**Eight-wheeled scout rover with a camera**

**Who needs it**
- Vocational schools and robotics clubs want a small remote-controlled rover that drives over rough ground and sends live pictures.
- Pupils will open it, repair it and make some of its spares on plain machines.

**What it must do**
- Drive at 0.3 m/s or more on the level, and climb a 25-degree bank.
- Come down a 100 mm kerb without getting stuck.
- Turn on the spot.
- Look 80 degrees to either side, 50 up and 25 down, without moving the rover.
- Carry 0.5 kg on its deck.
- Run for 1 hour on a charge.
- Let a pupil change the battery within 5 minutes, without reaching the electronics.

**Safety**
- No supply above 24 V.
- Drive power is cut if the radio link fails, or if a bystander stops the rover by hand. It must then not roll down the 25-degree bank faster than 0.2 m/s.

**Limits**
- Fits a storage box of 500 x 400 x 300 mm inside, standing level.
- No more than 8.5 kg, ready to drive.
- Used outdoors in dust and wet grass, but not in rain.
- Each rover comes with a practice step at least as high as the kerb.

**Business**
- 5 rovers a year.
- Price aim: 3,000 euros complete.
- The maker is a small-series engineering firm with machining, woodworking, sheet metal, welding, printing and assembly. Its suppliers cast, mould, coat, cut gears, wind springs and build circuit boards.

The designer's answer:

**What the kerb and the bank ask for**

The parts add up to about 7.0 kg: hull 2.4, bogies 4 x 0.6, wheels 8 x 0.12, turret 0.6, battery 0.4, boards 0.2. Until one is weighed I design for 7.4 kg, or 7.9 kg (77.5 N) with the load on deck. A 25-degree bank takes 77.5 x sin 25 = 33 N, and grass adds perhaps 7 N. For a bad landing I take 260 N on one wheel, about 3.4 times the loaded weight. I also assume a 50 N push on the camera; what it does to the pan bearing is still to be worked out.

Eight wheels on fixed axles would leave the rover teetering on the kerb's edge. Eight sprung arms would follow the ground, but mean eight pivots and eight drives. I pair the wheels on four rocking bogies, with pivots 220 mm apart and axles 115 mm apart in each bogie. On a 100 mm step the hull then lies at asin(100/220) = 27 degrees, so I let the bogies swing 30. With the front's inner tyre against the riser, the skid clears the edge by about 4 mm, and by only 1 mm on a step of 108 mm. The rear bogies fare worse: once their leading wheels are over, their undersides, 15 mm below the axle line, come down on the edge between the tyres, and the front wheels must pull them across.

The inner tyres stand 220 - 115 - 92 = 13 mm apart and would rub if both rose 10 degrees. The front stop therefore lets its inner wheel rise only 2 degrees, which keeps them 2 mm apart. About 17 mm more pivot span would free both, but would add to the scrub in turns, which is already the hardest duty. The price is that the leading wheel can hardly reach down, so the nose comes off a kerb with a drop.

**One motor for two wheels**

A motor on each wheel would add 4 x 255 g, about 1 kg, and bring me to the mass limit. On the axle line a 37 mm gearhead would also leave only 46 - 18.5 = 27.5 mm under it. I use one 12 V gearmotor per bogie, on the pivot's axis. Two of them don't fit end to end in the 125 mm between the side plates, so they stand outboard, above the gap between the tyres. That makes the rover 338 mm wide, which the box allows, and leaves the motors open to knocks. They still need a guard. Wet grass would also splash into their cooling slots, so an aluminium hood stands 1.6 mm off each can. The gap's 188 mm² is more than the slots' 4 x 9 x 4.5 = 162 mm², so it doesn't throttle them.

A 20-tooth pinion drives each axle through two 24-tooth idlers, so both wheels turn the same way at the shaft's speed. Chains would need tensioners in a space this small. At stall, 2 N m on a 10 mm pitch radius gives 200 N. If one leg takes it all, the 5 mm idler sees 200 / (5 x 1 x 0.33) = 120 MPa at the root, which quenched and tempered steel bears easily. The flanks see 500 MPa at rated torque, against roughly 700 for lasting use, and 910 only in a stall.

After losses each motor gives 0.55 N m, and four give 4 x 0.55 / 0.046 = 48 N against the 40 N needed. Steered wheels would need room and linkages, so the two sides run at different speeds. Spinning on the spot with a grip of 0.7 takes 26 N a side, against 24 N rated. Turns are therefore short-time duty, at roughly 1.3 A a motor. The controller cuts a channel that stays over 2 A for two seconds.

Traction also tries to lift a bogie's leading wheel: 0.55 / 0.046 x 0.089 = 1.07 N m about the pivot. The weight holds it with 7.0 x 9.81 / 4 x 0.0575 = 0.99 N m, counting the lighter rover because it is the worse case. That isn't enough, so a torsion spring adds 0.52 N m from level.

**Where a landing goes**

The tyre's middle is 14.2 mm outside the outer axle bearing, and the two bearings are 28.6 mm apart. The 260 N becomes 390 N on the outer (626) and 130 N on the inner (686), under their static ratings of about 950 and 440 N. At the pivot the wheel overhangs by 50.5 mm and the two 6900 bearings are 16 mm apart, so the outer one carries 1,080 N of the 1,270 it can bear. If the landing drives an outermost wheel up to its stop, the stop pin adds 260 x 71.5 / 26 = 715 N, and that bearing sees about 1,750 N. It may then dent, so before release the pivot needs a larger outer bearing or a longer housing. The 10 mm stainless stub sees 13.1 N m / 98 mm³ = 134 MPa, against a yield of at least 190. All these bearings have rubber seals, and a gasket shuts the greased gear room against wet grass.

Each flank is a sandwich of side plate, 21 mm rail and thin skin, and the bogie rocks inside it. Four square bars join the flanks. At nose and tail the belly runs up to within 1 mm of the frame, and a foam strip, its edge cut slanting to suit the frame, closes the slit; a belly that stopped 4 to 5 mm short would take in dust and grass.

**A camera that looks around with its wires on**

A servo straight under the turret would block the wires. I set its shaft 60 mm away, towards the nose, and drive a hollow spindle through two equal acetal gears. The 180-degree servo then gives 90 degrees each way, and the tilt servo's plug passes the 13 mm bore. On the bank, the tilt servo's overhang asks about 0.052 x 9.81 x 0.063 x sin 25 = 0.014 N m of the pan, against 0.3 rated.

The tilt servo drives the head directly. Even a 0.25 kg head 10 mm off its axis needs only 0.025 N m. On the other side a hollow pin carries the camera's wires. A bush 0.5 mm clear of the horn catches it when the head is knocked. The tilt axis is 67 mm over the deck, so the head's 40 mm sweep stays above the wires that cross at 20 mm. The camera's own wires loop 2.6 mm out of its window, so its clear pane can't lie flat on the box: it stands on a 3 mm foam ring, and is stuck on once the wires are plugged in. Glue doesn't hold on acetal, so the camera's box is milled from ABS.

**Supply and stopping**

An 11.1 V, 5 Ah pack stores 55 Wh. It lies in foam in an aluminium channel that is both hatch and skid, and comes out downward with four screws. A lit stop button in the nose, or loss of radio, drops a relay. This cuts motors and servos and puts 0.22 ohm across the drive rail as a brake. A holding brake on each motor would hold the rover still, but costs four more units. Motor leads enter through split grommets at the deck's edge, and the video lead is pulled off at the transmitter. The deck's other leads have loops, so it then lifts 90 mm before they are unplugged.

**Five a year for 3,000 euros**

No mould or die pays back on five rovers. Carriers, covers, rails and the turret's uprights and head are milled from 6061, round parts are turned, and flat ones are laser-cut and bent. Gears are hobbed from bar. The upper frame is milled from acetal, because the same shape in aluminium would weigh 1.9 times as much. Rails are tapped on both faces to serve either side, and one carrier and one cover serve all four bogies. Wheels, gearmotors, servos and bearings are hobby or catalogue goods that a club can replace. Pupils can saw and tap the cross bars, and turn the spacers. The practice step is a glued box of 12 mm plywood, 108 mm high.

**Putting it together**

The motor's screws are reached only from inside the gear room, so the motor, with its hood already glued on, goes on its carrier first. Pinion, axles and then idlers follow, because an axle's bearing would not pass the idlers. The flanks are joined by bars and belly, the bogies slide in and get their springs and nuts, then come skins, wheels, shelf with boards, frame and the finished deck. The battery goes in last. To take a bogie out, the deck, all four wheels of that side and the skin must come off.

**Check against the brief**

- Speed: met, 440 degrees/s x 46 mm = 0.35 m/s, against 0.3.
- 25-degree bank: to be tested. The rated torque gives 48 N against 40, but the front bogies carry less of the weight uphill and may slip first; their grip has to be worked out.
- 100 mm kerb: to be tested. The skid clears the edge by 4 mm, but the rear bogies' undersides scrape over it, and the nose's drop can overload a pivot bearing, which must be cured first. Whether the front wheels' 24 N pull the undersides across is yet to be calculated.
- Turning on the spot: met for short turns only, at 26 N a side against 24 rated and 72 stalled.
- Camera: met, 90 degrees each side, 60 up, 30 down, against 80, 50 and 25. Straight ahead, the transmitter's aerial stands in the picture, and must move aside.
- 0.5 kg on deck: to be tested. It is included in the loads above. A tall load has only about 60 x 70 mm, at the right front, that the turret doesn't sweep. Tape lets go of a wet or dusty deck, so two steel eyes are screwed down fore and aft of that space, for a 20 mm strap with a buckle, 500 mm long, that is to come in the box with the rover but isn't in the parts list yet. In a bad landing, at 3.4 times its weight, the load pulls with 0.5 x 9.81 x 3.4 = 17 N, which the eyes' four M3 screws bear easily. The strap is still to be tried with 0.5 kg on the bank and off the practice step.
- 1 hour: only while the average stays at 55 W, with no reserve for an ageing pack; to be tested. If it is higher, the pack must grow.
- Battery change in 5 minutes: to be tested. Keeping clear of the electronics: not met, as a finger in the open hatch reaches the main board through the shelf's two 19 x 70 mm windows. They must be closed.
- Supply: met, 12.6 V fully charged, against 24.
- Stopping: power is cut; I estimate a creep of about 0.1 m/s on the bank, to be tested. It does not stand still.
- Box: met, 427 x 338 x 256 mm with the head at its highest, in 500 x 400 x 300.
- Mass: met on paper at 7.4 kg against 8.5, to be weighed.
- Dust and wet grass: not met yet, and to be tested once the openings are closed. The bogies' gears and the ball bearings are sealed, the motors' vents are hooded, and the camera's window and the belly's ends are closed, but the stop pins' slots and the turret's hollow spindle are open. The deck's switches and lead slots would not keep rain out. Two seals have to be worked out before release: soft foam inside the slots, slit so that it closes behind the pins at every angle of the bogies, and a plug for the spindle that lets its wires twist 90 degrees each way. The model has neither. Hooded motors run hotter, so their temperature belongs in the test.
- Practice step: met, 108 mm, though the skid clears its edge by only 1 mm. Soft tyres can use that up, so the step should be cut nearer to 100.
- Price: not costed. That must be done before release, with the handset, video screen and charger that the parts list lacks. Tool-free processes, shared parts and bought wheels and drives serve it.

design.py (build123d, millimetres) builds the pieces and their assembly, and ends with product, the parts list, where each made piece names the folder of its shop programs. Part 1 of 3:

FILE: design.py
"""An eight-wheeled scout rover on four rocking bogies, with a pan and tilt camera turret."""

from collections import defaultdict
from itertools import pairwise
from math import acos, atan2, cos, degrees, hypot, radians, sin, sqrt, tan

from build123d import *


# Hull coordinates: x to the rover's left, y aft, z up; the origin lies midway between the four pivots.

# ---- Stock
SHEET_T, SKIN_T, PLATE_T = 1.21, 1.9, 3.04
BEND_R = 2
BAR = 9.525
PITCH = {2: 0.4, 2.5: 0.45, 3: 0.5, 4: 0.7, 8: 1.25}
CLEAR = {2: 2.4, 2.5: 2.9, 3: 3.4}
SUNK = {2.5: 5.6, 3: 6.72}  # ISO 10642 heads
LEAD_IN = 0.3
SEAT_FIT, JOURNAL_FIT, PRESS_FIT = 0.01, 0.008, 0.03  # interference: a bearing's N7 seat and k5 journal, and a pressed pin
SLIDE_FIT = 0.01  # play of an H7 seat or a g6 journal: one ring of each bearing slides, so that nothing is pressed through the balls

# ---- Running gear
TYRE_D, TYRE_W, TREAD_H, LUGS = 92, 38, 2.5, 24
RIM_D, BEAD_D, RIM_W = 52, 47, 32
TRACK, AXLE_SPAN, PIVOT_SPAN = 226, 115, 220
SWING = 30
SWINGS = [(-SWING, 2), (-SWING, SWING)]  # front and rear; the front's inner wheel rises so little that the tyres stay 2 mm apart
PIVOTS = (-PIVOT_SPAN / 2, PIVOT_SPAN / 2)

# Gears in the bogie: pinion, two idlers in each leg, and a gear on each axle
MODULE, BACKLASH, GEAR_W = 1, 0.1, 6
PINION_TEETH, IDLER_TEETH, IDLER_W = 20, 24, 5  # all of steel: 500 MPa on the flanks at rated torque; at stall 910, and 120 at the root
SHAFT_D, SHAFT_FLAT, SHAFT_DROP, SHAFT_L = 6, 5.5, 7, 12.5
FIRST_MESH = MODULE * (PINION_TEETH + IDLER_TEETH) / 2
LEG = 2 * FIRST_MESH + MODULE * IDLER_TEETH
LEG_ANGLE = degrees(acos(AXLE_SPAN / 2 / LEG))


def on_leg(side, distance):
    return side * distance * cos(radians(LEG_ANGLE)), -SHAFT_DROP - distance * sin(radians(LEG_ANGLE))


def turned_by(point, angle):
    c, s = cos(radians(angle)), sin(radians(angle))
    return point[0] * c - point[1] * s, point[0] * s + point[1] * c


def ring_of(diameter, count, start=0):
    return [turned_by((diameter / 2, 0), start + 360 * k / count) for k in range(count)]


def mirrored(*points):
    return [(side * x, y) for x, y in points for side in (-1, 1)]


PINION_AT = on_leg(1, 0)
IDLERS = [on_leg(side, d) for side in (-1, 1) for d in (FIRST_MESH, LEG - FIRST_MESH)]
AXLES = [on_leg(side, LEG) for side in (-1, 1)]
AXLE_DROP = -AXLES[1][1]

# ---- Layers of a side, from the hull's middle outward
RAIL_X, RAIL_T = 65.5, 21
PLATE_X, SKIN_X = RAIL_X - PLATE_T, RAIL_X + RAIL_T
BOGIE_GAP, COVER_T, CARRIER_T, ROOM_DEPTH = 1, 6, 12.5, 6.5
GASKET_T, GASKET_GAP = 0.5, 0.4  # squeezed by a fifth
COVER_X = RAIL_X + BOGIE_GAP
GASKET_X = COVER_X + COVER_T
CARRIER_X = GASKET_X + GASKET_GAP
MOTOR_X = CARRIER_X + CARRIER_T
GEAR_COLLAR, GEAR_PLAY = 0.35, 0.15
GEAR_X = CARRIER_X + ROOM_DEPTH - GEAR_COLLAR - GEAR_W  # the axle's shoulder lies on its outer bearing

# ---- Bogie
CROWN_R, END_R, BOGIE_WALL = 21, 15, 2.5
LUG_R, LUG_REACH, LUG_ANGLE = 4.2, 15.5, -20
INSIDE_R = 3.3  # inside corners
LUG_AT = tuple(a + b for a, b in zip(AXLES[1], turned_by((LUG_REACH, 0), LUG_ANGLE)))
COVER_SCREWS = [(0, 16.8), *mirrored((22, -54), LUG_AT)]
SCREW_BOSS_R, COVER_TAP = 3.8, 7
LAND_D, LAND_PLAY, LAND_TOP = 5, 0.2, CARRIER_T + GASKET_GAP  # the cover seats on a land round each screw
RELIEFS = [  # as circles (x, y, r)
    [(-42, -45.5, 3.3), (42, -45.5, 3.3), (0, -17.5, 3.3)], [(-14, -52, 3.3), (14, -52, 3.3), (0, -40, 3.3)],
    *[[(side * 32, -15.5, 6), (side * 51.5, -28, 3.3)] for side in (-1, 1)],
    *[[(side * 30, -52, 3.3), (side * 43.5, -52, 3.3), (side * 38, -43, 3.3)][::side] for side in (-1, 1)],
]
RELIEF_DEPTH = 4.8
AXLE_BEARING, WHEEL_BEARING = (6, 13, 5), (6, 19, 6)  # 686 in the cover and 626 in the carrier's boss
SEAL_D = 10
BOSS_X, BOSS_D, BOSS_BORE, BOSS_LIP_D, BOSS_LIP_T = 103, 23, 19.5, 14, 1.2
BOSS_L, WHEEL_BEARING_X = BOSS_X - MOTOR_X, BOSS_X - BOSS_LIP_T - WHEEL_BEARING[2]
IDLER_PIN_D, IDLER_PIN_L, IDLER_PIN_TIGHT, IDLER_PIN_FREE = 4, 18, 3.98, 4.03
IDLER_BUSH, IDLER_BORE = (6, 4.05, 6), 5.98  # sintered bronze: outside, bore and length
MOTOR_PCD, MOTOR_BOSS_D, MOTOR_BOSS_L = 31, 12, 6  # 37 mm gearhead: six M3 on 31, boss 12, 7 off centre
MOTOR_HOLES = ring_of(MOTOR_PCD, 6)
MOTOR_SCREWS = MOTOR_HOLES[:4]
GEARHEAD_D, GEARHEAD_L, CAN_D, MOTOR_L = 37, 24.5, 35.8, 77.5
FLUX_D, FLUX_FROM, FLUX_L, FLUX_GAP = 37.6, 26.5, 35, 5
GEARHEAD_SEAM = (35.6, 4, 1.5)  # behind its front plate: diameter, start and width
END_CAP_D, END_CAP_T, END_CAP_Z = CAN_D - 3, 3, MOTOR_L - 0.8
TAG, TAG_R, TAG_TURN = (0.8, 4, 5.5), 13, 40  # solder tags
HOOD_D, HOOD_BORE, HOOD_L, HOOD_GRIP, HOOD_Z = 41, 39, 14, 4, 62  # over the cooling slots, open at its outer end

# Pivot, stops and centring spring
PIVOT_BEARING = (10, 22, 6)  # 6900
HOUSING_L, HOUSING_D, HOUSING_FLANGE, HOUSING_FLANGE_T, HOUSING_SHOULDER = 22, 26, 46.5, 6, 19
HOUSING_SCREWS = ring_of(36, 4, 45)
STUB_HEAD_D, STUB_HEAD_T, STUB_SEAT, STUB_THREAD, STUB_THREAD_L = 15, 1.5, 1.7, 8, 13.5
PIVOT_BOSS_D, STUB_SEAT_D, SPACER_D = 13.5, 15.5, 18.6
STOP_R, STOP_ANGLE, STOP_D, STOP_L, STOP_SLOT_W = 26, -10, 4, 30, 4.6
STOP_HEAD_D, STOP_HEAD_T, STOP_HOLE, STOP_SEAT = 6, 1, 3.98, (6.4, 1.1)
STOP_AT = turned_by((STOP_R, 0), STOP_ANGLE)
STOP_MIDDLES = (STOP_ANGLE, 180 - STOP_ANGLE)  # where the front and the rear pin stand when their bogies are level
POST_R, SPRING_POST_L = 20, 20
# A torsion spring on the housing grips stop pin and post between its legs: 0.52 N m holds the bogie level, and 0.75 N m acts at a stop.
# With 0.99 N m from the weight, that outdoes the 1.07 N m with which the rated drive torque tries to lift a wheel.
SPRING_R, SPRING_WIRE, SPRING_COILS, SPRING_PITCH, SPRING_PRELOAD, SPRING_REACH = 15, 2, 4, 2.6, 70, 28.5
SPRING_KNEE = (STOP_D + SPRING_WIRE) / 2
SPRING_Z = PLATE_T + HOUSING_FLANGE_T + SPRING_WIRE / 2 + 0.1
KEEPER_D, KEEPER_T, KEEPER_BOSS = 32, 1.5, 0.5

# Axle and hub: 12 mm hexagon, 2 mm cross pin and M4 locknut of the 1.9 inch wheel
AXLE_X, AXLE_SHOULDER_D, AXLE_THREAD, AXLE_THREAD_L = GEAR_X - GEAR_COLLAR - AXLE_BEARING[2], 7.8, 4, 10
HUB_X, HUB_L, HUB_D, HEX_AF, HEX_L, HUB_HEX_L = BOSS_X + 1, 13, 15, 12, 5, 5.5
CROSS_PIN_D, CROSS_PIN_HOLE, CROSS_PIN_L, PIN_SLOT_W, PIN_SLOT_DEPTH = 2, 1.98, 12, 2.4, 3
CROSS_PIN_X = HUB_X + PIN_SLOT_DEPTH - CROSS_PIN_D / 2
DISC_X, DISC_T, CAP_T, CAP_D = HUB_X + HUB_L, 3, 3.5, 27
CAP_SCREWS = ring_of(19.5, 5)

HULL_PITCH, REAR_TILT, PAN_POSE = 27, 8, -22
BOGIE_POSE = (-HULL_PITCH, REAR_TILT - HULL_PITCH)

# ---- Side member: a rail between a plate and a skin; the bogies rock inside it
SIDE_TOP, SIDE_LOW, SIDE_CORNER_R = 28, -31, 15
FENDER_R, FRONT_ARC_R, REAR_ARC_R, REAR_ARC_Y, REAR_END_R, REAR_END_Z = 18, 120, 90, 112, 14, -5
SIDE_FOOT = (-135, 130)
RAIL_END = 158
AXLE_UP = turned_by(AXLES[1], SWING)
MID_Y = -10  # middle of the upper hull
RAIL_LOBE, RAIL_TOE, RAIL_ARM_W, RAIL_ARM_R = (-74, 3.5), (-37, -27), 8, 4.2
SKIN_SCREWS = [*[(MID_Y + 28 * k, 24) for k in range(-4, 5)], (-133, 23), (-160, 17), (130, 22.5), (-9, -27), (9, -27), (113, 24.5), RAIL_LOBE, RAIL_TOE]
PLATE_SCREWS = [SKIN_SCREWS[k] for k in (1, 4, 7, 10, 11, 12)]
FENDER_SCREW = (-188, -1)  # the bogie swings behind it, so it sits in the plate alone
RAIL_TAP = 8
FRAME_SCREWS_Y = (-56, 4, 60)
WINDOW_L, WINDOW_H, WINDOW_Z, WINDOW_R, POST_WINDOW_L = 76, 15, 6.5, 5, 26
RAIL_LIGHTS = [(20, 7.5, 4.2), (48, 16.3, 4.2), (20, 16.3, 4.2)]  # a window on each side of the post, as circles
MOTOR_HOLE_D, AXLE_SLOT_W, LOW_WINDOW_Z = HOOD_D + 1, BOSS_D + 1.5, -14  # the skin slides on over the hoods


# ---- White frame and deck
FRAME_W, FRAME_TOP, FRAME_WALL, FRAME_EDGE_R, LEDGE_T = 177, 58, 10.5, 2.5, 5
CREASE, NOSE_L, NOSE_ANGLE, TIP_W, TIP_H, CHIN_ANGLE, END_WALL = 118, 66, 20, 124, 12, 35, 14.5
TIP_TOP = FRAME_TOP - NOSE_L * tan(radians(NOSE_ANGLE))
TIP_LOW = TIP_TOP - TIP_H
DECK_W, DECK_END_W, DECK_SLOPE_L = 172, 120, 67.5
DECK_Z = FRAME_TOP + SHEET_T
DECK_SCREW_PITCH = 55
DECK_SCREWS = mirrored(*[(83, MID_Y + DECK_SCREW_PITCH * k) for k in range(-2, 3)])
SLOPE_SCREWS = [*mirrored((70, 33), (52, 63)), (0, 63)]  # across, and down the slope from the crease
INSERT_D, INSERT_L, INSERT_HOLE_DEPTH = 3.5, 6, 8  # brass inserts take the deck's screws
LEAD_X, LEADS_Y, GROMMET, LEAD_D = 76.4, (MID_Y - 98, MID_Y + 98), (13, 8), 4.5
LEAD_MOUTH_W = 5  # each lead's hole is open to the deck's edge, so that the deck lifts off the leads
LEDGE_X, OPENING_R, SCALLOP, SCALLOP_R = 72, 10, (168, 45), 4.2
BUTTON_AT, BUTTON_D = (-50, 42), 16  # on the nose slope; 16 mm panel hole
SWITCHES, SWITCH_HOLE = [(35.5, -101), (58, -101)], (19.2, 12.9)
SENDER_AT, SENDER = (54, -74), (40, 36, 4)
SENDER_SCREWS = [(17, -15), (-17, 15)]
EYES, EYE, EYE_ROOM, EYE_PITCH = [(-38, -123), (-38, -45)], (42, 8, 1.5), (21, 5), 32  # for a 20 mm strap over the load
EYE_SCREWS = [(x + u, y) for x, y in EYES for u in (-EYE_PITCH / 2, EYE_PITCH / 2)]
VIDEO_Y, VIDEO_NOTCH = 8, 5  # in the top of the frame's left wall, shut by the deck
WHISKER_AT, WHISKER_TUBE, WHISKER_HOLE = (44, 27), (3, 2, 50), 2.85  # the receiver's aerial stands out of the tail in a tube

# ---- Belly and what lies on it
BELLY_W = 2 * PLATE_X - 0.6
BELLY_ENDS = [(-118.5, CHIN_ANGLE, 74.8), (129, 55, 54)]  # y of the bend, angle and length of the slope
BELLY_SEAL, SEAL_REACH, SEAL_BEVEL = (BELLY_W, 8, 3), 1.2, 1.5  # foam that reaches past each end; its slanting edge is squeezed against the frame
FLOOR_Z = SIDE_LOW + SHEET_T
BARS_Y, BARS_UP = (-82, 82), (52, 38)
CRADLE_SCREWS_X, BELLY_SCREWS_X, BAR_TAP = (-20, 20), (-45, 45), 8.5
JACK_UP, JACK_D = 24, 8
# The pack lies in foam on every side, in a channel that is the belly's hatch and skid; it comes out downward with four screws
BATTERY, PAD, SURROUND_T = (46, 140, 26), (36, 110, 5), 10
CRADLE, CRADLE_T, CRADLE_BEND_R, CRADLE_TAB, HATCH_PLAY = (56, 150, 20), 2.28, 2.5, (50, 176), 0.8
CRADLE_SCREWS, FLOOR_SCREWS = ([(x, y) for x in across for y in BARS_Y] for across in (CRADLE_SCREWS_X, BELLY_SCREWS_X))
POST_AF, POST_L = 5.5, 32
POSTS = mirrored((36, -50), (36, 50))
SHELF, SHELF_Z = (100, 160), FLOOR_Z + POST_L
SHELF_WINDOW, SHELF_WINDOWS_AT = (19, 70), mirrored((32, -5))
BATTERY_Z = (SIDE_LOW + SHELF_Z - BATTERY[2]) / 2
BATTERY_PLUG, BATTERY_PLUG_AT = (16, 24, 8), (-10, -102, -10)
STANDOFF_D, STANDOFF_L = 4.2, 6
BOARD_Z, BOARD_T = SHELF_Z + STANDOFF_L, 1.6
BOARD, BOARD_AT, BOARD_HOLE_D = (100, 112), (0, -24), 3.2
BOARD_HOLES = mirrored((45, -51), (45, 51))
PORTS = {  # sockets on the main board
    "battery": (-29, -48), "right power": (-37, 48), "left power": (37, 48), "right signal": (-10.5, 37), "left signal": (10.5, 37),
    "receiver": (-15, 24), "charger": (-46, -40), "tilt": (45, 2), "head": (45, -9), "pan": (45, -21), "video": (45, -39),
    "stop": (8, -50), "main switch": (22, -50), "video switch": (33, -50),
}
DRIVER, DRIVERS_AT = (45, 45), mirrored((25, 57))
DRIVER_HOLES = mirrored((19, -19), (19, 19))
RECEIVER, RECEIVER_AT = (35, 20, 12), (0, 108)
CLIP, CLIP_ROOM, CLIP_BASE = (14, 10, 6.4), 4.6, 0.7
WALL_CLIPS, DECK_CLIP = [(-45, 15), (15, 15)], (55, -34)

# ---- Turret; heights count from the deck's top
PAN_Y, PAN_TEETH = 43, 60
SERVO = (40, 20, 36.6)  # standard servo: holes at 48 x 10, 25-tooth spline
SERVO_AXIS, SERVO_LUG_DOWN, SERVO_LUG_T, SERVO_LUG_L, SERVO_PLAY = 10, 10, 2.5, 54, 0.6
SERVO_HOLES = mirrored((24, -5), (24, 5))
SERVO_BOOT, SERVO_BOOT_DOWN, SERVO_NOTCH_W = (3, 4, 3.5), 32, 4.4  # its lead leaves by a boot, which passes a notch in each window
SERVO_SEAM, CASE_SCREWS = 5, [(SERVO_AXIS + x, y) for x, y in mirrored((17.3, -7.3), (17.3, 7.3))]
SERVO_Y = PAN_Y - sqrt((MODULE * PAN_TEETH) ** 2 - SERVO_AXIS**2)
SERVO_Z = -SHEET_T - SERVO_LUG_DOWN
HORN_D, HORN_H, HORN_T, HORN_SCREW_ROOM = 20, 7, 2.5, 6.5
HORN_HOLES = ring_of(14, 4, 45)
BASE_R, TONGUE_W, TONGUE_Y, TONGUE_BLEND, TONGUE_CORNER = 50, 68, -39, 25, 5
TONGUE_SCREWS = [(0, -34), *mirrored((22, -1))]
SERVO_LEAD_AT, SERVO_LEAD_D = (30.2, SERVO_Y), 5
PAN_BEARING = (40, 52, 7)  # 6808
PAN_SEAT_D, PAN_PILOT_D, PAN_FLANGE_D, PAN_BASE_H, PAN_RING_D, PAN_PILOT = 48.5, 58, 84, 9.5, 43.5, 16
PAN_SCREWS = ring_of(76, 4, 45)
PAN_GEAR_Z, PAN_RECESS_D, PAN_WEB = SERVO_Z - HORN_H - GEAR_W, 32, 6
WIRE_BORE, PILOT_L, PILOT_DEPTH, PILOT_LEAD = 13, 3, 3.5, 0.5  # a servo's plug passes the other wires in its liner
TABLE_D, TABLE_Z, TABLE_T, TABLE_BORE = 84, 4, 7, 14
TABLE_HUB_D, TABLE_HUB_H, TABLE_SEAT_D = 32, 3, 6
TABLE_TOP = TABLE_Z + TABLE_T + TABLE_HUB_H
TABLE_RELIEF, TABLE_RELIEF_DEPTH = (31, 50, 16), 5  # under it, fore and aft: radius, half angle and width
TABLE_SCREWS, GEAR_SCREWS = ring_of(23, 4, 45), ring_of(23, 4)
YOKE_X, YOKE_T, YOKE_W, YOKE_CROWN, TILT_Z = 38.5, 6, 35, 72, 67
FOOT_SCREWS, FOOT_TAP = mirrored((9, TABLE_Z + TABLE_T / 2)), 8
# The wires cross each yoke behind its cheek and come down its inner face in a guide, clear of the pan servo
WIRE_Z, WIRE_HOLE_Z, WIRE_HOLE_D, GUIDE_W, GUIDE_T, GUIDE_GROOVE = 20, 33.5, 9, 13, 5, (7, 3.5)
GUIDE_SPIGOT_D, GUIDE_PLAY = 11.5, 0.1
CHEEK_T, CHEEK_LOW, CHEEK_EDGE_R = 23.5, 27, 4
CHEEK_ROOM, CHEEK_ROOM_DEPTH, CHEEK_WAY, CHEEK_WAY_Z = (21, 55.4), 19.5, (26.8, 37), 53
CHEEK_GROOVE, CHEEK_GROOVE_Z = 10, 63  # behind the tilt servo, for its lead
CHEEK_SCREWS, CHEEK_TAP = mirrored((13.8, 31), (13.6, 76)), 7
TILT_PIN_D, TILT_PIN_BORE, TILT_PIN_PLAY, TILT_COLLAR_D, TILT_COLLAR_T = 12, 9, 0.05, 14.5, 0.4
TILT_PIN_SEAT, TILT_PIN_END, TILT_BUSH_D, HORN_GAP = 4.2, 6, 24, 0.5
HEAD_W, HEAD_H, HEAD_T, HEAD_ARC_R, HEAD_CORNER_R, HEAD_WALL, HEAD_EDGE_R = 72, 78, 22, 55, 13, 3.5, 1.5
HEAD_STEP, HEAD_STEP_T, PAD_X, PAD_H, BROW_Z = 0.8, 9, 38, 20, 22.5
BROW_SLOTS, BROW_SLOT, BROW_DEPTH = mirrored((15, 28.5)), (17, 8), 3
BROW_EYE, BROW_EYE_D, BROW_EYE_DEPTH = (0, 30.5), 11, 1.5
CROWN_HOLE_D, CROWN_HOLE_AT, CROWN_SEAT = 8, 3, 28
TILT_SERVO_X = PAD_X + HORN_H
BOX, BOX_CORNER_R, BOX_RIM, TRAY_DEPTH, BOX_WALL = (64.6, 2 * BROW_Z), 4, 2, 4, 2
LENS_WINDOW, LAMP_X, LAMP_D = (26, 20), 25.5, 8
PANE_SEAL, PANE_T = (38, 33.4, 3), 1  # a foam ring holds the pane clear of the wires in the window
BOX_ROOM, CAMERA_ROOM, CAMERA_SEAT, BOX_TAP, BOX_CROWN_TAP = (61, 22), (40, 34), -5, 6.5, 7.5
CAMERA_HOLES = mirrored((14, -14), (14, 14))  # 32 mm board camera: holes at 28, M12 lens
LID_T, LID_SCREWS = 1.5, mirrored((27, -17), (27, 17))

# ---- The plywood step that it stands on
STEP_W, STEP_DEPTH, PLY, REBATE = 380, 190, 12, 6


# ---------------------------------------------------------------- shared shapes


def band(*circles):
    """The face inside a band laid anticlockwise round circles (x, y, r); a negative r is a hollow, 0 a corner."""
    normals = []
    for (x0, y0, r0), (x1, y1, r1) in zip(circles, circles[1:] + circles[:1]):
        lean = max(-1, min(1, round((r0 - r1) / hypot(x1 - x0, y1 - y0), 12)))
        normals.append(degrees(atan2(y1 - y0, x1 - x0) - acos(lean)))

    def on(circle, angle):
        return Vector(circle[:2]) + Vector(turned_by((circle[2], 0), angle))

    edges = []
    for k, circle in enumerate(circles):
        start, end = normals[k - 1], normals[k]
        sweep = (end - start) % 360 if circle[2] > 0 else -((start - end) % 360)
        if circle[2]:
            edges.append(Edge.make_three_point_arc(on(circle, start), on(circle, start + sweep / 2), on(circle, end)))
        here, there = on(circle, end), on(circles[(k + 1) % len(circles)], end)
        if (there - here).length > 1e-4:
            edges.append(Edge.make_line(here, there))
    return Face(Wire(edges))


def chamfered(*corners):
    """A turned outline as (diameter, z); a third number chamfers that corner."""
    points = []
    for k, (d, z, *size) in enumerate(corners):
        if not size:
            points.append((d, z))
            continue
        for other in (corners[k - 1], corners[(k + 1) % len(corners)]):
            share = size[0] / hypot((other[0] - d) / 2, other[1] - z)
            points.append((d + (other[0] - d) * share, z + (other[1] - z) * share))
    return points


def section(outline):
    """The half section of a turned outline, to be revolved about z."""
    return Face(Wire.make_polygon([(d / 2, 0, z) for d, z in outline]))


def groove(d, start, width):
    return section([(d, start), (2 * d, start), (2 * d, start + width), (d, start + width)])


def rounded(size, radius):
    with BuildSketch() as sketch:
        RectangleRounded(*size, radius)
    return sketch.sketch


def gear_face(teeth):
    """Involute spur gear, 20 degrees, with a tooth on +x."""
    pitch_r = MODULE * teeth / 2
    base_r, tip_r, root_r = pitch_r * cos(radians(20)), pitch_r + MODULE, pitch_r - 1.25 * MODULE
    foot_r = max(base_r, root_r)

    def involute(r):
        angle = acos(min(1, base_r / r))
        return degrees(tan(angle) - angle)

    def flank(r, tooth, side):
        half = 90 / teeth - degrees(BACKLASH / 2 / pitch_r) + involute(pitch_r) - involute(r)
        return turned_by((r, 0), 360 * tooth / teeth + side * half)

    edges = []
    for k in range(teeth):
        for side in (-1, 1):
            edges.append(Edge.make_three_point_arc(*[flank(r, k, side) for r in (foot_r, pitch_r, tip_r)]))
        edges.append(Edge.make_three_point_arc(flank(tip_r, k, -1), turned_by((tip_r, 0), 360 * k / teeth), flank(tip_r, k, 1)))
        gap = [flank(foot_r, k, 1), flank(root_r, k, 1), flank(root_r, k + 1, -1), flank(foot_r, k + 1, -1)]
        edges += [Edge.make_line(a, b) for a, b in zip(gap, gap[1:]) if a != b]
    return Face(Wire(edges))


class Bore(BasePartObject):
    """A hole down from the current location, in stages of (diameter, depth)."""

    def __init__(self, *stages, lead=0.0, point=False):
        outline, top = [(0, 0), (stages[0][0] + 2 * lead, 0)], -lead
        for d, depth in stages:
            outline += [(d, top), (d, -depth)]
            top = -depth
        outline.append((0, top - point * stages[-1][0] / 2 / tan(radians(59))))
        super().__init__(Solid.revolve(section(dict.fromkeys(outline)), 360, Axis.Z), mode=Mode.SUBTRACT)


def seat_of(bearing):
    return bearing[1] - SEAT_FIT, bearing[2]


def sliding_seat(bearing):
    return bearing[1] + SLIDE_FIT, bearing[2]


def drill_depth(thread, depth):
    return depth + 2.5 * PITCH[thread]


class Tapped(Bore):
    """A blind tapped hole, with its core drilled on past the thread."""

    def __init__(self, thread, depth):
        super().__init__((thread, depth), (thread - PITCH[thread], drill_depth(thread, depth)), point=True)


class Countersunk(Bore):
    """A clearance hole for an ISO 10642 screw."""

    def __init__(self, thread, depth):
        super().__init__((CLEAR[thread], depth), lead=(SUNK[thread] - CLEAR[thread]) / 2)


def underside(z=0):
    """A plane that looks down and keeps y but reverses x as seen from above, for mirror-symmetric patterns."""
    return Plane((0, 0, z), x_dir=(-1, 0, 0), z_dir=(0, 0, -1))


def facing(origin, way):
    return Plane(origin, z_dir=way).location


ON_FLOOR = (Align.CENTER, Align.CENTER, Align.MIN)
HANGING = (Align.CENTER, Align.CENTER, Align.MAX)


# ---------------------------------------------------------------- side members


def front_arc():
    y, z = PIVOTS[0] - AXLE_UP[0], AXLE_UP[1]
    centre_z = SIDE_TOP - FRONT_ARC_R
    return y + sqrt((FRONT_ARC_R - FENDER_R) ** 2 - (z - centre_z) ** 2), centre_z, FRONT_ARC_R


def side_outline():
    """Outline of a side member; the sketch's x is the hull's y."""
    rear = (REAR_ARC_Y, SIDE_TOP - REAR_ARC_R, REAR_ARC_R)
    end_y = REAR_ARC_Y + sqrt((REAR_ARC_R - REAR_END_R) ** 2 - (REAR_END_Z - rear[1]) ** 2)
    feet = [(y, SIDE_LOW + SIDE_CORNER_R, SIDE_CORNER_R) for y in SIDE_FOOT]
    return band(*feet, (end_y, REAR_END_Z, REAR_END_R), rear, front_arc(), (PIVOTS[0] - AXLE_UP[0], AXLE_UP[1], FENDER_R))


def rail_outline():
    lug_y, lug_z = turned_by(LUG_AT, SWING)
    with BuildSketch() as sketch:
        add(side_outline())
        with Locations([(y, 0) for y in PIVOTS]):  # room for each bogie's swing
            ends = [(y, z, END_R + BOGIE_GAP) for y, z in mirrored(AXLE_UP)]
            add(band(ends[0], (0, 2 * SIDE_LOW, 0), ends[1], (0, 0, CROWN_R + BOGIE_GAP)), mode=Mode.SUBTRACT)
            corners = [(-lug_y, 2 * SIDE_LOW), (lug_y, 2 * SIDE_LOW), (lug_y, lug_z), (-lug_y, lug_z)]
            add(band(*[(y, z, LUG_R + BOGIE_GAP) for y, z in corners]), mode=Mode.SUBTRACT)
        with Locations((RAIL_END, 0)):
            Rectangle(40, 80, align=(Align.MIN, Align.CENTER), mode=Mode.SUBTRACT)
        arms = [((RAIL_LOBE[0], SIDE_TOP - RAIL_ARM_W), RAIL_LOBE), ((0, RAIL_TOE[1]), RAIL_TOE)]
        add([band((*root, RAIL_ARM_W / 2), (*tip, RAIL_ARM_W / 2)) for root, tip in arms])
        beside_lobe = [v for v in sketch.vertices() if abs(v.X - RAIL_LOBE[0]) < RAIL_ARM_W and v.Y > RAIL_LOBE[1] + 1]
        over_toe = [v for v in sketch.vertices() if v.X > RAIL_TOE[0] + 1 and abs(v.Y - RAIL_TOE[1] - RAIL_ARM_W / 2) < 0.01]
        fillet(beside_lobe + over_toe, RAIL_ARM_R)
    return sketch.sketch


def rail_windows():
    with BuildSketch() as sketch:
        with Locations((0, WINDOW_Z), (0, LOW_WINDOW_Z)):
            RectangleRounded(POST_WINDOW_L, WINDOW_H, WINDOW_R)
        add([band(*[(way * y, z, r) for y, z, r in RAIL_LIGHTS[::way]]) for way in (-1, 1)])
    return sketch.sketch


RAIL_TOP_HOLES = [(y, SIDE_TOP, RAIL_T / 2) for y in FRAME_SCREWS_Y]


def make_rail():
    with BuildPart() as rail:
        extrude(rail_outline(), RAIL_T)
        extrude(rail_windows(), RAIL_T, mode=Mode.SUBTRACT)
        for z, way in ((RAIL_T, 1), (0, -1)):  # tapped on both faces, so that it serves on either side
            with Locations([facing((*at, z), (0, 0, way)) for at in SKIN_SCREWS]):
                Tapped(2.5, RAIL_TAP)
        with Locations([facing(at, (0, 1, 0)) for at in RAIL_TOP_HOLES]):
            Tapped(3, RAIL_TAP)
    return rail.part


def arc_slot(centre, radius, start, end, width):
    """A slot with round ends along an arc, from one angle anticlockwise to the other."""

    def at(r, angle, ahead=0):
        return Vector(centre) + Vector(turned_by((r, ahead), angle))

    half, middle = width / 2, (start + end) / 2
    arcs = [[at(radius + side * half, angle) for angle in (start, middle, end)] for side in (-1, 1)]
    arcs += [[at(radius - half, angle), at(radius, angle, way * half), at(radius + half, angle)] for angle, way in ((start, -1), (end, 1))]
    return Face(Wire([Edge.make_three_point_arc(*arc) for arc in arcs]))


def skin_sketch():
    reach, level = hypot(*AXLES[1]), degrees(atan2(AXLES[1][1], AXLES[1][0]))
    with BuildSketch() as sketch:
        add(side_outline())
        with Locations((MID_Y, WINDOW_Z)):
            RectangleRounded(WINDOW_L, WINDOW_H, WINDOW_R, mode=Mode.SUBTRACT)
        with Locations([(y, 0) for y in PIVOTS]):
            Circle(MOTOR_HOLE_D / 2, mode=Mode.SUBTRACT)
        for y, (back, on) in zip(PIVOTS, SWINGS):  # the bosses rise into these slots
            add([arc_slot((y, 0), reach, middle + back, middle + on, AXLE_SLOT_W) for middle in (level, 180 - level)], mode=Mode.SUBTRACT)
        with Locations(SKIN_SCREWS):
            Circle(CLEAR[2.5] / 2, mode=Mode.SUBTRACT)
    return sketch.sketch


def make_skin():
    with BuildPart() as skin:
        extrude(skin_sketch(), SKIN_T)
    return skin.part


def belly_slope(end):
    """Plane of the belly's outer face at the front (0) or rear (1): y runs up the slope from the bend, z into the hull."""
    y, angle, _ = BELLY_ENDS[end]
    return Pos(0, y, SIDE_LOW) * Rot(0, 0, 180 * (1 - end)) * Rot(angle, 0, 0)


BAR_SEATS = [*[Pos(0, y, FLOOR_Z) for y in BARS_Y], *[belly_slope(end) * Pos(0, BARS_UP[end], SHEET_T) for end in (0, 1)]]
BAR_ENDS = [tuple((seat * Pos(0, 0, BAR / 2)).position)[1:] for seat in BAR_SEATS]
PLATE_SUNK = [*BAR_ENDS, *[(y + u, v) for y, middle in zip(PIVOTS, STOP_MIDDLES) for u, v in (turned_by(at, middle) for at in HOUSING_SCREWS)]]


def side_plate_sketch():
    """The inner wall of a side member."""
    play = degrees((STOP_SLOT_W - STOP_D) / 2 / STOP_R)
    with BuildSketch() as sketch:
        add(side_outline())
        for y, middle, (back, on) in zip(PIVOTS, STOP_MIDDLES, SWINGS):
            add(arc_slot((y, 0), STOP_R, middle + back + play, middle + on - play, STOP_SLOT_W), mode=Mode.SUBTRACT)
        with Locations([(y, 0) for y in PIVOTS]):
            Circle(HOUSING_D / 2 + 0.1, mode=Mode.SUBTRACT)
    return sketch.sketch


def make_side_plate(side):
    with BuildPart() as plate:
        extrude(side_plate_sketch(), PLATE_T)
        with Locations(Plane.XY.offset(PLATE_T)):
            with Locations(PLATE_SUNK):
                Countersunk(3, PLATE_T)
            with Locations(PLATE_SCREWS):
                Bore((CLEAR[2.5], PLATE_T))
            with Locations(FENDER_SCREW):
                Bore((2.5, PLATE_T))
        if side < 0:
            mirror(about=Plane.XY.offset(PLATE_T / 2), mode=Mode.REPLACE)
    return plate.part


def make_left_side_plate():
    return make_side_plate(1)


def make_right_side_plate():
    return make_side_plate(-1)


BAR_END_HOLES = [facing((side * PLATE_X, 0, BAR / 2), (side, 0, 0)) for side in (-1, 1)]
BAR_HOLES = [(x, 0, BAR) for x in CRADLE_SCREWS_X + BELLY_SCREWS_X]


def make_cross_bar():
    """Ties the side plates together and carries the belly and the battery's cradle."""
    with BuildPart() as bar:
        Box(2 * PLATE_X, BAR, BAR, align=ON_FLOOR)
        with Locations(BAR_END_HOLES):
            Tapped(3, BAR_TAP)
        with Locations(BAR_HOLES):
            Bore((3, BAR))
    return bar.part


# ---------------------------------------------------------------- frame, deck and belly


def frame_plan():
    half = [(TIP_W / 2, -CREASE - NOSE_L), (FRAME_W / 2, -CREASE), (FRAME_W / 2, CREASE), (TIP_W / 2, CREASE + NOSE_L)]
    corners = half + [(-x, -y) for x, y in half]
    return Face(Wire.make_polygon([(x, MID_Y + y) for x, y in corners]))


def frame_profile():
    """The frame from the side: it lies on the rails, and rises to a chin at each end. The sketch's x is the hull's y."""
    chin = TIP_LOW / tan(radians(CHIN_ANGLE))
    half = [(CREASE + NOSE_L - chin, 0), (CREASE + NOSE_L, TIP_LOW), (CREASE + NOSE_L, TIP_TOP), (CREASE, FRAME_TOP)]
    corners = half + [(-y, z) for y, z in reversed(half)]
    with BuildSketch() as sketch:
        Polygon(*[(MID_Y + y, z) for y, z in corners], align=None)
        add(side_outline(), mode=Mode.SUBTRACT)
    return sketch.sketch


def frame_opening():
    """The opening right through the frame."""
    with BuildSketch() as sketch:
        add(frame_plan())
        offset(amount=-FRAME_WALL, kind=Kind.INTERSECTION)
        with Locations((0, MID_Y)):
            Rectangle(2 * LEDGE_X, 2 * (CREASE + NOSE_L - END_WALL), mode=Mode.INTERSECT)
        fillet(sketch.vertices(), OPENING_R)
    return sketch.sketch


def frame_room():
    """The wider room over the frame's ledges, scalloped between the deck screws."""
    with BuildSketch() as sketch:
        with Locations((0, MID_Y)):
            RectangleRounded(FRAME_W - 2 * FRAME_WALL, 2 * CREASE, SCALLOP_R)
            with GridLocations(0, DECK_SCREW_PITCH, 1, 4):
                RectangleRounded(*SCALLOP, SCALLOP_R)
    return sketch.sketch


def deck_slope(end):
    """Plane of the frame's top at the nose (0) or tail (1): y runs down the slope from the crease."""
    return Pos(0, MID_Y, FRAME_TOP) * Rot(0, 0, 180 * (1 - end)) * Pos(0, CREASE, 0) * Rot(-NOSE_ANGLE, 0, 0)


FRAME_SCREWS = mirrored(*[(RAIL_X + RAIL_T / 2, y) for y in FRAME_SCREWS_Y])
WHISKER_MOUTH = facing((WHISKER_AT[0], MID_Y + CREASE + NOSE_L, WHISKER_AT[1]), (0, 1, 0))
DECK_SCREW_SEATS = [*[Pos(x, y, FRAME_TOP) for x, y in DECK_SCREWS], *[deck_slope(end) * Pos(x, y) for end in (0, 1) for x, y in SLOPE_SCREWS]]


def video_notch():
    with BuildSketch() as sketch:
        with Locations((FRAME_W / 2, VIDEO_Y)):
            Rectangle(2 * FRAME_WALL, VIDEO_NOTCH)
    return sketch.sketch


def make_frame():
    with BuildPart() as frame:
        extrude(frame_plan(), FRAME_TOP)
        extrude(Plane.YZ * frame_profile(), FRAME_W, both=True, mode=Mode.INTERSECT)
        rim = [edge for edge in frame.edges() if min(v.Z for v in edge.vertices()) > TIP_TOP - 0.1]
        fillet([edge for edge in rim if abs(edge.length - FRAME_W) > 0.1], FRAME_EDGE_R)
        extrude(Pos(Z=SIDE_TOP + LEDGE_T) * frame_room(), FRAME_TOP, mode=Mode.SUBTRACT)
        extrude(frame_opening(), FRAME_TOP, mode=Mode.SUBTRACT)
        with Locations([(x, y, SIDE_TOP + LEDGE_T) for x, y in FRAME_SCREWS]):
            Bore((CLEAR[3], LEDGE_T))
        with Locations(DECK_SCREW_SEATS):
            Bore((INSERT_D, INSERT_HOLE_DEPTH), point=True)
        extrude(Pos(Z=FRAME_TOP) * video_notch(), -VIDEO_NOTCH, mode=Mode.SUBTRACT)
        with Locations(WHISKER_MOUTH):
            Bore((WHISKER_HOLE, END_WALL))
    return frame.part


def servo_window():
    return rounded([side + SERVO_PLAY for side in SERVO[:2]], 2.1)


def turret_cutouts(bore, lead_hole):
    """Holes that the deck and the turret plate have in common."""
    with BuildSketch() as sketch:
        with Locations((0, PAN_Y)):
            Circle(bore / 2)
            with Locations(PAN_SCREWS):
                Circle(CLEAR[3] / 2)
        with Locations((0, SERVO_Y)):
            add(servo_window())
            with Locations(SERVO_HOLES):
                Circle(CLEAR[3] / 2)
        with Locations(TONGUE_SCREWS):
            Circle(CLEAR[3] / 2)
        with Locations(SERVO_LEAD_AT):
            Circle(lead_hole / 2)
            Rectangle(SERVO[0] / 2, SERVO_NOTCH_W, align=(Align.MAX, Align.CENTER))
    return sketch.sketch


DECK_SETBACK = BEND_R * tan(radians(NOSE_ANGLE / 2))


def deck_top_sketch():
    with BuildSketch() as sketch:
        with Locations((0, MID_Y)):
            Rectangle(DECK_W, 2 * (CREASE - DECK_SETBACK))
        add(turret_cutouts(PAN_PILOT_D + 0.3, SERVO_LEAD_D + 1.5), mode=Mode.SUBTRACT)
        with Locations(DECK_SCREWS):
            Circle(CLEAR[2.5] / 2, mode=Mode.SUBTRACT)
        with Locations(EYE_SCREWS):
            Circle(CLEAR[3] / 2, mode=Mode.SUBTRACT)
        with Locations(SENDER_AT), Locations(SENDER_SCREWS):
            Circle(CLEAR[2.5] / 2, mode=Mode.SUBTRACT)
        with Locations(mirrored(*[(LEAD_X, y) for y in LEADS_Y])):
            SlotOverall(*GROMMET, mode=Mode.SUBTRACT)
        with Locations(mirrored(*[(DECK_W / 2, y) for y in LEADS_Y])):
            Rectangle(DECK_W - 2 * LEAD_X, LEAD_MOUTH_W, mode=Mode.SUBTRACT)
        with Locations(SWITCHES):
            Rectangle(*SWITCH_HOLE, mode=Mode.SUBTRACT)
    return sketch.sketch


def deck_slope_sketch(end):
    with BuildSketch() as sketch:
        half = [(DECK_W / 2, DECK_SETBACK), (DECK_END_W / 2, DECK_SLOPE_L)]
        Polygon(*half, *[(-x, y) for x, y in reversed(half)], align=None)
        fillet(sketch.vertices().group_by(Axis.Y)[-1], 2)
        with Locations(SLOPE_SCREWS):
            Circle(CLEAR[2.5] / 2, mode=Mode.SUBTRACT)
        if end == 0:
            with Locations(BUTTON_AT):
                Circle(BUTTON_D / 2 + 0.1, mode=Mode.SUBTRACT)
    return sketch.sketch


def bend(panel, setback, width, radius_z, angle):
    """The bend that leads into a sloping panel; radius_z is the height of its axis over the panel's plane."""
    edge = Face(Wire.make_polygon([(x * width / 2, setback, z) for x, z in ((-1, 0), (1, 0), (1, SHEET_T), (-1, SHEET_T))]))
    return Solid.revolve(edge, angle, Axis((0, setback, radius_z), (1 if radius_z < 0 else -1, 0, 0))).moved(panel)


def make_deck():
    with BuildPart() as deck:
        extrude(Pos(Z=FRAME_TOP) * deck_top_sketch(), SHEET_T)
        for end in (0, 1):
            add(bend(deck_slope(end), DECK_SETBACK, DECK_W, -BEND_R, NOSE_ANGLE))
            extrude(deck_slope(end) * deck_slope_sketch(end), SHEET_T)
    return deck.part


BELLY_SETBACK = [(BEND_R + SHEET_T) * tan(radians(angle / 2)) for _, angle, _ in BELLY_ENDS]


def belly_floor_sketch():
    front, rear = BELLY_ENDS[0][0] + BELLY_SETBACK[0], BELLY_ENDS[1][0] - BELLY_SETBACK[1]
    with BuildSketch() as sketch:
        with Locations((0, (front + rear) / 2)):
            Rectangle(BELLY_W, rear - front)
        RectangleRounded(CRADLE[0] + 2 * CRADLE_T + HATCH_PLAY, CRADLE[1] + 2 * HATCH_PLAY, 1, mode=Mode.SUBTRACT)
        with Locations(*POSTS, *FLOOR_SCREWS, *CRADLE_SCREWS):
            Circle(CLEAR[3] / 2, mode=Mode.SUBTRACT)
    return sketch.sketch


def belly_slope_sketch(end):
    with BuildSketch() as sketch:
        with Locations((0, BELLY_SETBACK[end])):
            Rectangle(BELLY_W, BELLY_ENDS[end][2] - BELLY_SETBACK[end], align=(Align.CENTER, Align.MIN))
        with Locations([(x, BARS_UP[end]) for x in BELLY_SCREWS_X]):
            Circle(CLEAR[3] / 2 + 0.15, mode=Mode.SUBTRACT)
        if end == 1:
            with Locations((0, JACK_UP)):
                Circle(JACK_D / 2 + 0.1, mode=Mode.SUBTRACT)
    return sketch.sketch


def make_belly():
    with BuildPart() as belly:
        extrude(Pos(Z=SIDE_LOW) * belly_floor_sketch(), SHEET_T)
        for end in (0, 1):
            add(bend(belly_slope(end), BELLY_SETBACK[end], BELLY_W, BEND_R + SHEET_T, BELLY_ENDS[end][1]))
            extrude(belly_slope(end) * belly_slope_sketch(end), SHEET_T)
    return belly.part


def cradle_floor_sketch():
    with BuildSketch() as sketch:
        Rectangle(CRADLE[0] - 2 * CRADLE_BEND_R, CRADLE[1])
        RectangleRounded(*CRADLE_TAB, 4)
        with Locations(CRADLE_SCREWS):
            Circle(CLEAR[3] / 2, mode=Mode.SUBTRACT)
    return sketch.sketch


def make_battery_cradle():
    """z = 0 lies on the belly's outer face."""
    width, length, height = CRADLE
    with BuildPart() as cradle:
        with BuildSketch(Plane.XZ):
            for grow, mode in ((CRADLE_T, Mode.ADD), (0, Mode.SUBTRACT)):
                with Locations((0, height)):
                    RectangleRounded(width + 2 * grow, 2 * (height + grow), CRADLE_BEND_R + grow, mode=mode)
            with Locations((0, height)):
                Rectangle(2 * width, 2 * height, align=(Align.CENTER, Align.MIN), mode=Mode.SUBTRACT)
        extrude(amount=length / 2, both=True)
        extrude(cradle_floor_sketch(), -CRADLE_T)
    return cradle.part


def surround_sketch():
    with BuildSketch() as sketch:
        RectangleRounded(*CRADLE[:2], 3)
        RectangleRounded(*BATTERY[:2], 3, mode=Mode.SUBTRACT)
    return sketch.sketch


def make_battery_surround():
    """Two of these foam rings take up the pack's scatter and swelling."""
    with BuildPart() as ring:
        extrude(surround_sketch(), SURROUND_T)
    return ring.part


STANDOFFS = [(x + u, y + v) for (x, y), holes in [(BOARD_AT, BOARD_HOLES), *[(at, DRIVER_HOLES) for at in DRIVERS_AT]] for u, v in holes]


def shelf_sketch():
    """Carries the boards and holds the battery down."""
    with BuildSketch() as sketch:
        RectangleRounded(*SHELF, 5)
        with Locations(SHELF_WINDOWS_AT):
            RectangleRounded(*SHELF_WINDOW, 5, mode=Mode.SUBTRACT)
        with Locations(POSTS):
            Circle(CLEAR[3] / 2, mode=Mode.SUBTRACT)
    return sketch.sketch


def make_shelf():
    with BuildPart() as shelf:
        extrude(shelf_sketch(), SHEET_T)
        with Locations([(x, y, SHEET_T) for x, y in STANDOFFS]):
            Bore((STANDOFF_D, SHEET_T))
    return shelf.part


def pad_sketch():
    with BuildSketch() as sketch:
        RectangleRounded(*PAD[:2], 5)
    return sketch.sketch


def make_battery_pad():
    with BuildPart() as pad:
        extrude(pad_sketch(), PAD[2])
    return pad.part


def make_main_board():
    """Fuses, stop and brake relay, regulators, charging input and microcontroller."""
    with BuildPart() as board:
        with BuildSketch():
            Rectangle(*BOARD)
            with Locations(BOARD_HOLES):
                Circle(BOARD_HOLE_D / 2, mode=Mode.SUBTRACT)
        extrude(amount=BOARD_T)
    return board.part


# ---------------------------------------------------------------- bogie and pivot


def bogie_triangle(inset=0):
    return band(*[(x, y, END_R - inset) for x, y in AXLES], (0, 0, CROWN_R - inset))


def bogie_sketch():
    with BuildSketch() as sketch:
        add(bogie_triangle())
        with Locations(mirrored(LUG_AT)):
            Circle(LUG_R)
        fillet([v for v in sketch.vertices() if abs(hypot(abs(v.X) - LUG_AT[0], v.Y - LUG_AT[1]) - LUG_R) < 0.01], INSIDE_R)
    return sketch.sketch


def gear_room_sketch():
    """The room for the gears."""
    with BuildSketch() as sketch:
        add(bogie_triangle(BOGIE_WALL))
        with Locations(COVER_SCREWS):
            Circle(SCREW_BOSS_R, mode=Mode.SUBTRACT)
        corners = [v for v in sketch.vertices() if any(abs(hypot(v.X - x, v.Y - y) - SCREW_BOSS_R) < 0.01 for x, y in COVER_SCREWS)]
        fillet(corners, INSIDE_R)
    return sketch.sketch


def relief_sketch():
    """Lightening pockets beside the gear trains."""
    with BuildSketch() as sketch:
        add([band(*circles) for circles in RELIEFS])
    return sketch.sketch


def boss_sketch():
    with BuildSketch() as sketch:
        with Locations(AXLES):
            Circle(BOSS_D / 2)
    return sketch.sketch


def land_sketch(play=0.0):
    """The lands stand through the gasket, and so fix its squeeze and the axles' end float."""
    with BuildSketch() as sketch:
        with Locations(COVER_SCREWS):
            Circle((LAND_D + play) / 2)
    return sketch.sketch


def make_carrier():
    floor, seat = CARRIER_T - ROOM_DEPTH, MOTOR_X - WHEEL_BEARING_X
    with BuildPart() as carrier:  # z = 0 is the motor's face, and the room opens upward
        extrude(bogie_sketch(), CARRIER_T)
        extrude(boss_sketch(), -BOSS_L)
        extrude(Pos(Z=CARRIER_T) * land_sketch(), GASKET_GAP)
        with Locations([(x, y, seat) for x, y in AXLES]):
            Bore(sliding_seat(WHEEL_BEARING), (BOSS_LIP_D, seat + BOSS_L), lead=(BOSS_BORE - sliding_seat(WHEEL_BEARING)[0]) / 2)
        extrude(Pos(Z=floor) * gear_room_sketch(), ROOM_DEPTH, mode=Mode.SUBTRACT)
        extrude(Pos(Z=floor) * relief_sketch(), -RELIEF_DEPTH, mode=Mode.SUBTRACT)
        with Locations(Plane.XY.offset(floor)):
            with Locations(AXLES):
                Bore((BOSS_BORE, floor - seat))
            with Locations(IDLERS):
                Bore((IDLER_PIN_TIGHT, floor), lead=LEAD_IN)
            with Locations(PINION_AT):
                Bore((MOTOR_BOSS_D, floor), lead=LEAD_IN)
            with Locations(MOTOR_SCREWS):
                Bore((CLEAR[3], floor))
        with Locations([(x, y, LAND_TOP) for x, y in COVER_SCREWS]):
            Tapped(3, COVER_TAP)
    return carrier.part


def gasket_sketch():
    with BuildSketch() as sketch:
        add(bogie_sketch())
        add(gear_room_sketch(), mode=Mode.SUBTRACT)
        add(land_sketch(LAND_PLAY), mode=Mode.SUBTRACT)
    return sketch.sketch


def make_gasket():
    """Keeps the grease in."""
    with BuildPart() as gasket:
        extrude(gasket_sketch(), GASKET_T)
    return gasket.part


def make_cover():
    with BuildPart() as cover:  # z = 0 faces the hull
        extrude(bogie_sketch(), COVER_T)
        Cylinder(PIVOT_BOSS_D / 2, BOGIE_GAP, align=HANGING)
        extrude(Pos(Z=COVER_T) * relief_sketch(), -RELIEF_DEPTH, mode=Mode.SUBTRACT)
        with Locations(Plane.XY.offset(COVER_T)):
            Bore((STUB_SEAT_D, STUB_SEAT), (PIVOT_BEARING[0], COVER_T + BOGIE_GAP), lead=LEAD_IN)
            with Locations(AXLES):
                Bore(sliding_seat(AXLE_BEARING), (SEAL_D, COVER_T), lead=LEAD_IN)
            with Locations(IDLERS):
                Bore((IDLER_PIN_FREE, COVER_T), lead=LEAD_IN)
            with Locations(mirrored(STOP_AT)):
                Bore(STOP_SEAT)
            with Locations([(x, y, -STOP_SEAT[1]) for x, y in mirrored(STOP_AT)]):
                Bore((STOP_HOLE, COVER_T), lead=LEAD_IN)
        with Locations(underside()), Locations(COVER_SCREWS):
            Countersunk(3, COVER_T)
    return cover.part


def vent_hood_outline():
    return chamfered((CAN_D, 0), (HOOD_D, 0, 0.5), (HOOD_D, HOOD_L), (HOOD_BORE, HOOD_L), (HOOD_BORE, HOOD_GRIP), (CAN_D, HOOD_GRIP))


def make_vent_hood():
    """Keeps splashes out of a motor's cooling slots."""
    with BuildPart() as hood:
        revolve(section(vent_hood_outline()), Axis.Z)
    return hood.part


def shaft_section(play=0.0):
    with BuildSketch() as sketch:
        Circle((SHAFT_D + play) / 2)
        with Locations((SHAFT_FLAT - SHAFT_D / 2 + play / 2, 0)):
            Rectangle(SHAFT_D, SHAFT_D, align=(Align.MIN, Align.CENTER), mode=Mode.SUBTRACT)
    return sketch.sketch


def gear_blank(teeth, width, collar_d, bore):
    """A small gear as turned, with a rubbing collar on each side; the train's teeth stand between z = 0 and GEAR_W."""
    tip, low, high = MODULE * (teeth + 2), (GEAR_W - width) / 2, (GEAR_W + width) / 2
    start, end = -GEAR_COLLAR, GEAR_W + GEAR_COLLAR - GEAR_PLAY
    return [(bore, start), (collar_d, start), (collar_d, low), (tip, low), (tip, high), (collar_d, high), (collar_d, end), (bore, end)]


def tooth_gaps(teeth):
    with BuildSketch() as sketch:
        Circle(MODULE * (teeth + 4) / 2)
        add(gear_face(teeth), mode=Mode.SUBTRACT)
    return sketch.sketch


def pinion_outline():
    return gear_blank(PINION_TEETH, GEAR_W, 10, 5)


def make_pinion():
    """Sits on the flat of the gearmotor's 6 mm D shaft."""
    with BuildPart() as pinion:
        revolve(section(pinion_outline()), Axis.Z)
        extrude(tooth_gaps(PINION_TEETH), GEAR_W, mode=Mode.SUBTRACT)
        extrude(shaft_section(), 2 * GEAR_W, both=True, mode=Mode.SUBTRACT)
    return pinion.part


def idler_outline():
    return gear_blank(IDLER_TEETH, IDLER_W, 8.5, IDLER_BORE)


def make_idler():
    with BuildPart() as idler:
        revolve(section(idler_outline()), Axis.Z)
        extrude(tooth_gaps(IDLER_TEETH), GEAR_W, mode=Mode.SUBTRACT)
    return idler.part


AXLE_END = DISC_X - 0.5 + AXLE_THREAD_L - GEAR_X

def axle_outline():
    """z = 0 is the inner face of its gear."""
    seat, tip, slim = AXLE_BEARING[0] + JOURNAL_FIT, MODULE * (PINION_TEETH + 2), AXLE_BEARING[0] - 0.04
    start, shoulder, neck = AXLE_X - GEAR_X, WHEEL_BEARING_X - GEAR_X, AXLE_END - AXLE_THREAD_L
    seat_end = shoulder + WHEEL_BEARING[2]
    return chamfered(
        (0, start), (seat, start, LEAD_IN), (seat, -GEAR_COLLAR), (AXLE_SHOULDER_D, -GEAR_COLLAR), (AXLE_SHOULDER_D, 0), (tip, 0),
        (tip, GEAR_W), (AXLE_SHOULDER_D, GEAR_W), (AXLE_SHOULDER_D, shoulder), (seat, shoulder), (seat, seat_end),
        (slim, seat_end + 0.5), (slim, neck, LEAD_IN), (AXLE_THREAD, neck), (AXLE_THREAD, AXLE_END, 0.5), (0, AXLE_END),
    )


def make_axle():
    """Axle and gear in one."""
    with BuildPart() as axle:
        revolve(section(axle_outline()), Axis.Z)
        extrude(tooth_gaps(PINION_TEETH), GEAR_W, mode=Mode.SUBTRACT)
        with Locations((0, 0, CROSS_PIN_X - GEAR_X)):
            Cylinder(CROSS_PIN_HOLE / 2, CROSS_PIN_L, rotation=(0, 90, 0), mode=Mode.SUBTRACT)
    return axle.part


def hub_outline():
    return chamfered((AXLE_BEARING[0], 0, LEAD_IN), (HUB_D, 0, 0.5), (HUB_D, HUB_L), (AXLE_BEARING[0], HUB_L))


def hub_hexagon():
    with BuildSketch() as sketch:
        RegularPolygon(HEX_AF / 2, 6, major_radius=False)
    return sketch.sketch


def hub_slot():
    with BuildSketch() as sketch:
        Rectangle(HUB_D + 5, PIN_SLOT_W)
    return sketch.sketch


def make_hub():
    with BuildPart() as hub:
        revolve(section(hub_outline()), Axis.Z)
        with BuildSketch(Plane.XY.offset(HUB_L)):
            Circle(HUB_D)
            add(hub_hexagon(), mode=Mode.SUBTRACT)
        extrude(amount=-HUB_HEX_L, mode=Mode.SUBTRACT)
        extrude(hub_slot(), PIN_SLOT_DEPTH, mode=Mode.SUBTRACT)
    return hub.part


STUB_X = GASKET_X - STUB_SEAT  # where its head bears
STUB_JOURNAL = STUB_X - (RAIL_X - HOUSING_L) - 0.5
STUB_RELIEF = (6.2, STUB_JOURNAL, 2)


def stub_outline():
    """z = 0 is the underside of its head; the journal and the thread point up."""
    d, press, end = PIVOT_BEARING[0], STUB_X - RAIL_X - 0.5, STUB_JOURNAL + STUB_THREAD_L
    return chamfered(
        (0, -STUB_HEAD_T), (STUB_HEAD_D, -STUB_HEAD_T, LEAD_IN), (STUB_HEAD_D, 0), (d + PRESS_FIT, 0), (d + PRESS_FIT, press - 0.5), (d - SLIDE_FIT, press),
        (d - SLIDE_FIT, STUB_JOURNAL, 0.6), (STUB_THREAD, STUB_JOURNAL), (STUB_THREAD, end, 0.9), (0, end),
    )


def make_stub():
    with BuildPart() as stub:
        revolve(section(stub_outline()), Axis.Z)
        revolve(groove(*STUB_RELIEF), Axis.Z, mode=Mode.SUBTRACT)
    return stub.part


STOP_X = GASKET_X - STOP_SEAT[1] + STOP_HEAD_T


def stop_pin_outline():
    return chamfered((0, 0), (STOP_HEAD_D, 0, 0.2), (STOP_HEAD_D, STOP_HEAD_T), (STOP_D, STOP_HEAD_T), (STOP_D, STOP_L, LEAD_IN), (0, STOP_L))


def make_stop_pin():
    with BuildPart() as pin:
        revolve(section(stop_pin_outline()), Axis.Z)
    return pin.part


def housing_outline():
    """z = 0 is flush with the side plate's outer face; z runs into the hull."""
    seat, width = seat_of(PIVOT_BEARING)
    back = PLATE_T + HOUSING_FLANGE_T
    return chamfered(
        (seat, 0, LEAD_IN), (HOUSING_D, 0, LEAD_IN), (HOUSING_D, PLATE_T), (HOUSING_FLANGE, PLATE_T, LEAD_IN), (HOUSING_FLANGE, back, LEAD_IN),
        (HOUSING_D, back), (HOUSING_D, HOUSING_L, 0.5), (seat, HOUSING_L, LEAD_IN), (seat, HOUSING_L - width), (HOUSING_SHOULDER, HOUSING_L - width),
        (HOUSING_SHOULDER, width), (seat, width),
    )


def make_pivot_housing():
    with BuildPart() as housing:
        revolve(section(housing_outline()), Axis.Z)
        with Locations([(x, y, PLATE_T + HOUSING_FLANGE_T) for x, y in HOUSING_SCREWS]):
            Bore((3, HOUSING_FLANGE_T))
        with Locations((POST_R, 0, PLATE_T + HOUSING_FLANGE_T)):
            Bore((STOP_HOLE, HOUSING_FLANGE_T))
    return housing.part


def spacer_outline():
    """Its thick middle centres it in the housing until the stub comes; its ends touch the inner rings only."""
    bore, length, end = PIVOT_BEARING[0] + 0.2, HOUSING_L - 2 * PIVOT_BEARING[2], 2.5
    return chamfered(
        (bore, 0, 0.6), (PIVOT_BOSS_D, 0), (PIVOT_BOSS_D, end), (SPACER_D, end, LEAD_IN), (SPACER_D, length - end, LEAD_IN), (PIVOT_BOSS_D, length - end),
        (PIVOT_BOSS_D, length), (bore, length, 0.6),
    )


def make_spacer():
    with BuildPart() as spacer:
        revolve(section(spacer_outline()), Axis.Z)
    return spacer.part


def keeper_outline():
    bore, top = STUB_THREAD + 0.2, KEEPER_BOSS + KEEPER_T
    return [(bore, 0), (PIVOT_BOSS_D, 0), (PIVOT_BOSS_D, KEEPER_BOSS), (KEEPER_D, KEEPER_BOSS), (KEEPER_D, top), (bore, top)]


def make_spring_keeper():
    """A washer under the pivot's nut that keeps the spring on the housing."""
    with BuildPart() as keeper:
        revolve(section(keeper_outline()), Axis.Z)
    return keeper.part


def make_tube(outside, bore, length):
    with BuildPart() as tube:
        Cylinder(outside / 2, length, align=ON_FLOOR)
        Cylinder(bore / 2, length, align=ON_FLOOR, mode=Mode.SUBTRACT)
    return tube.part
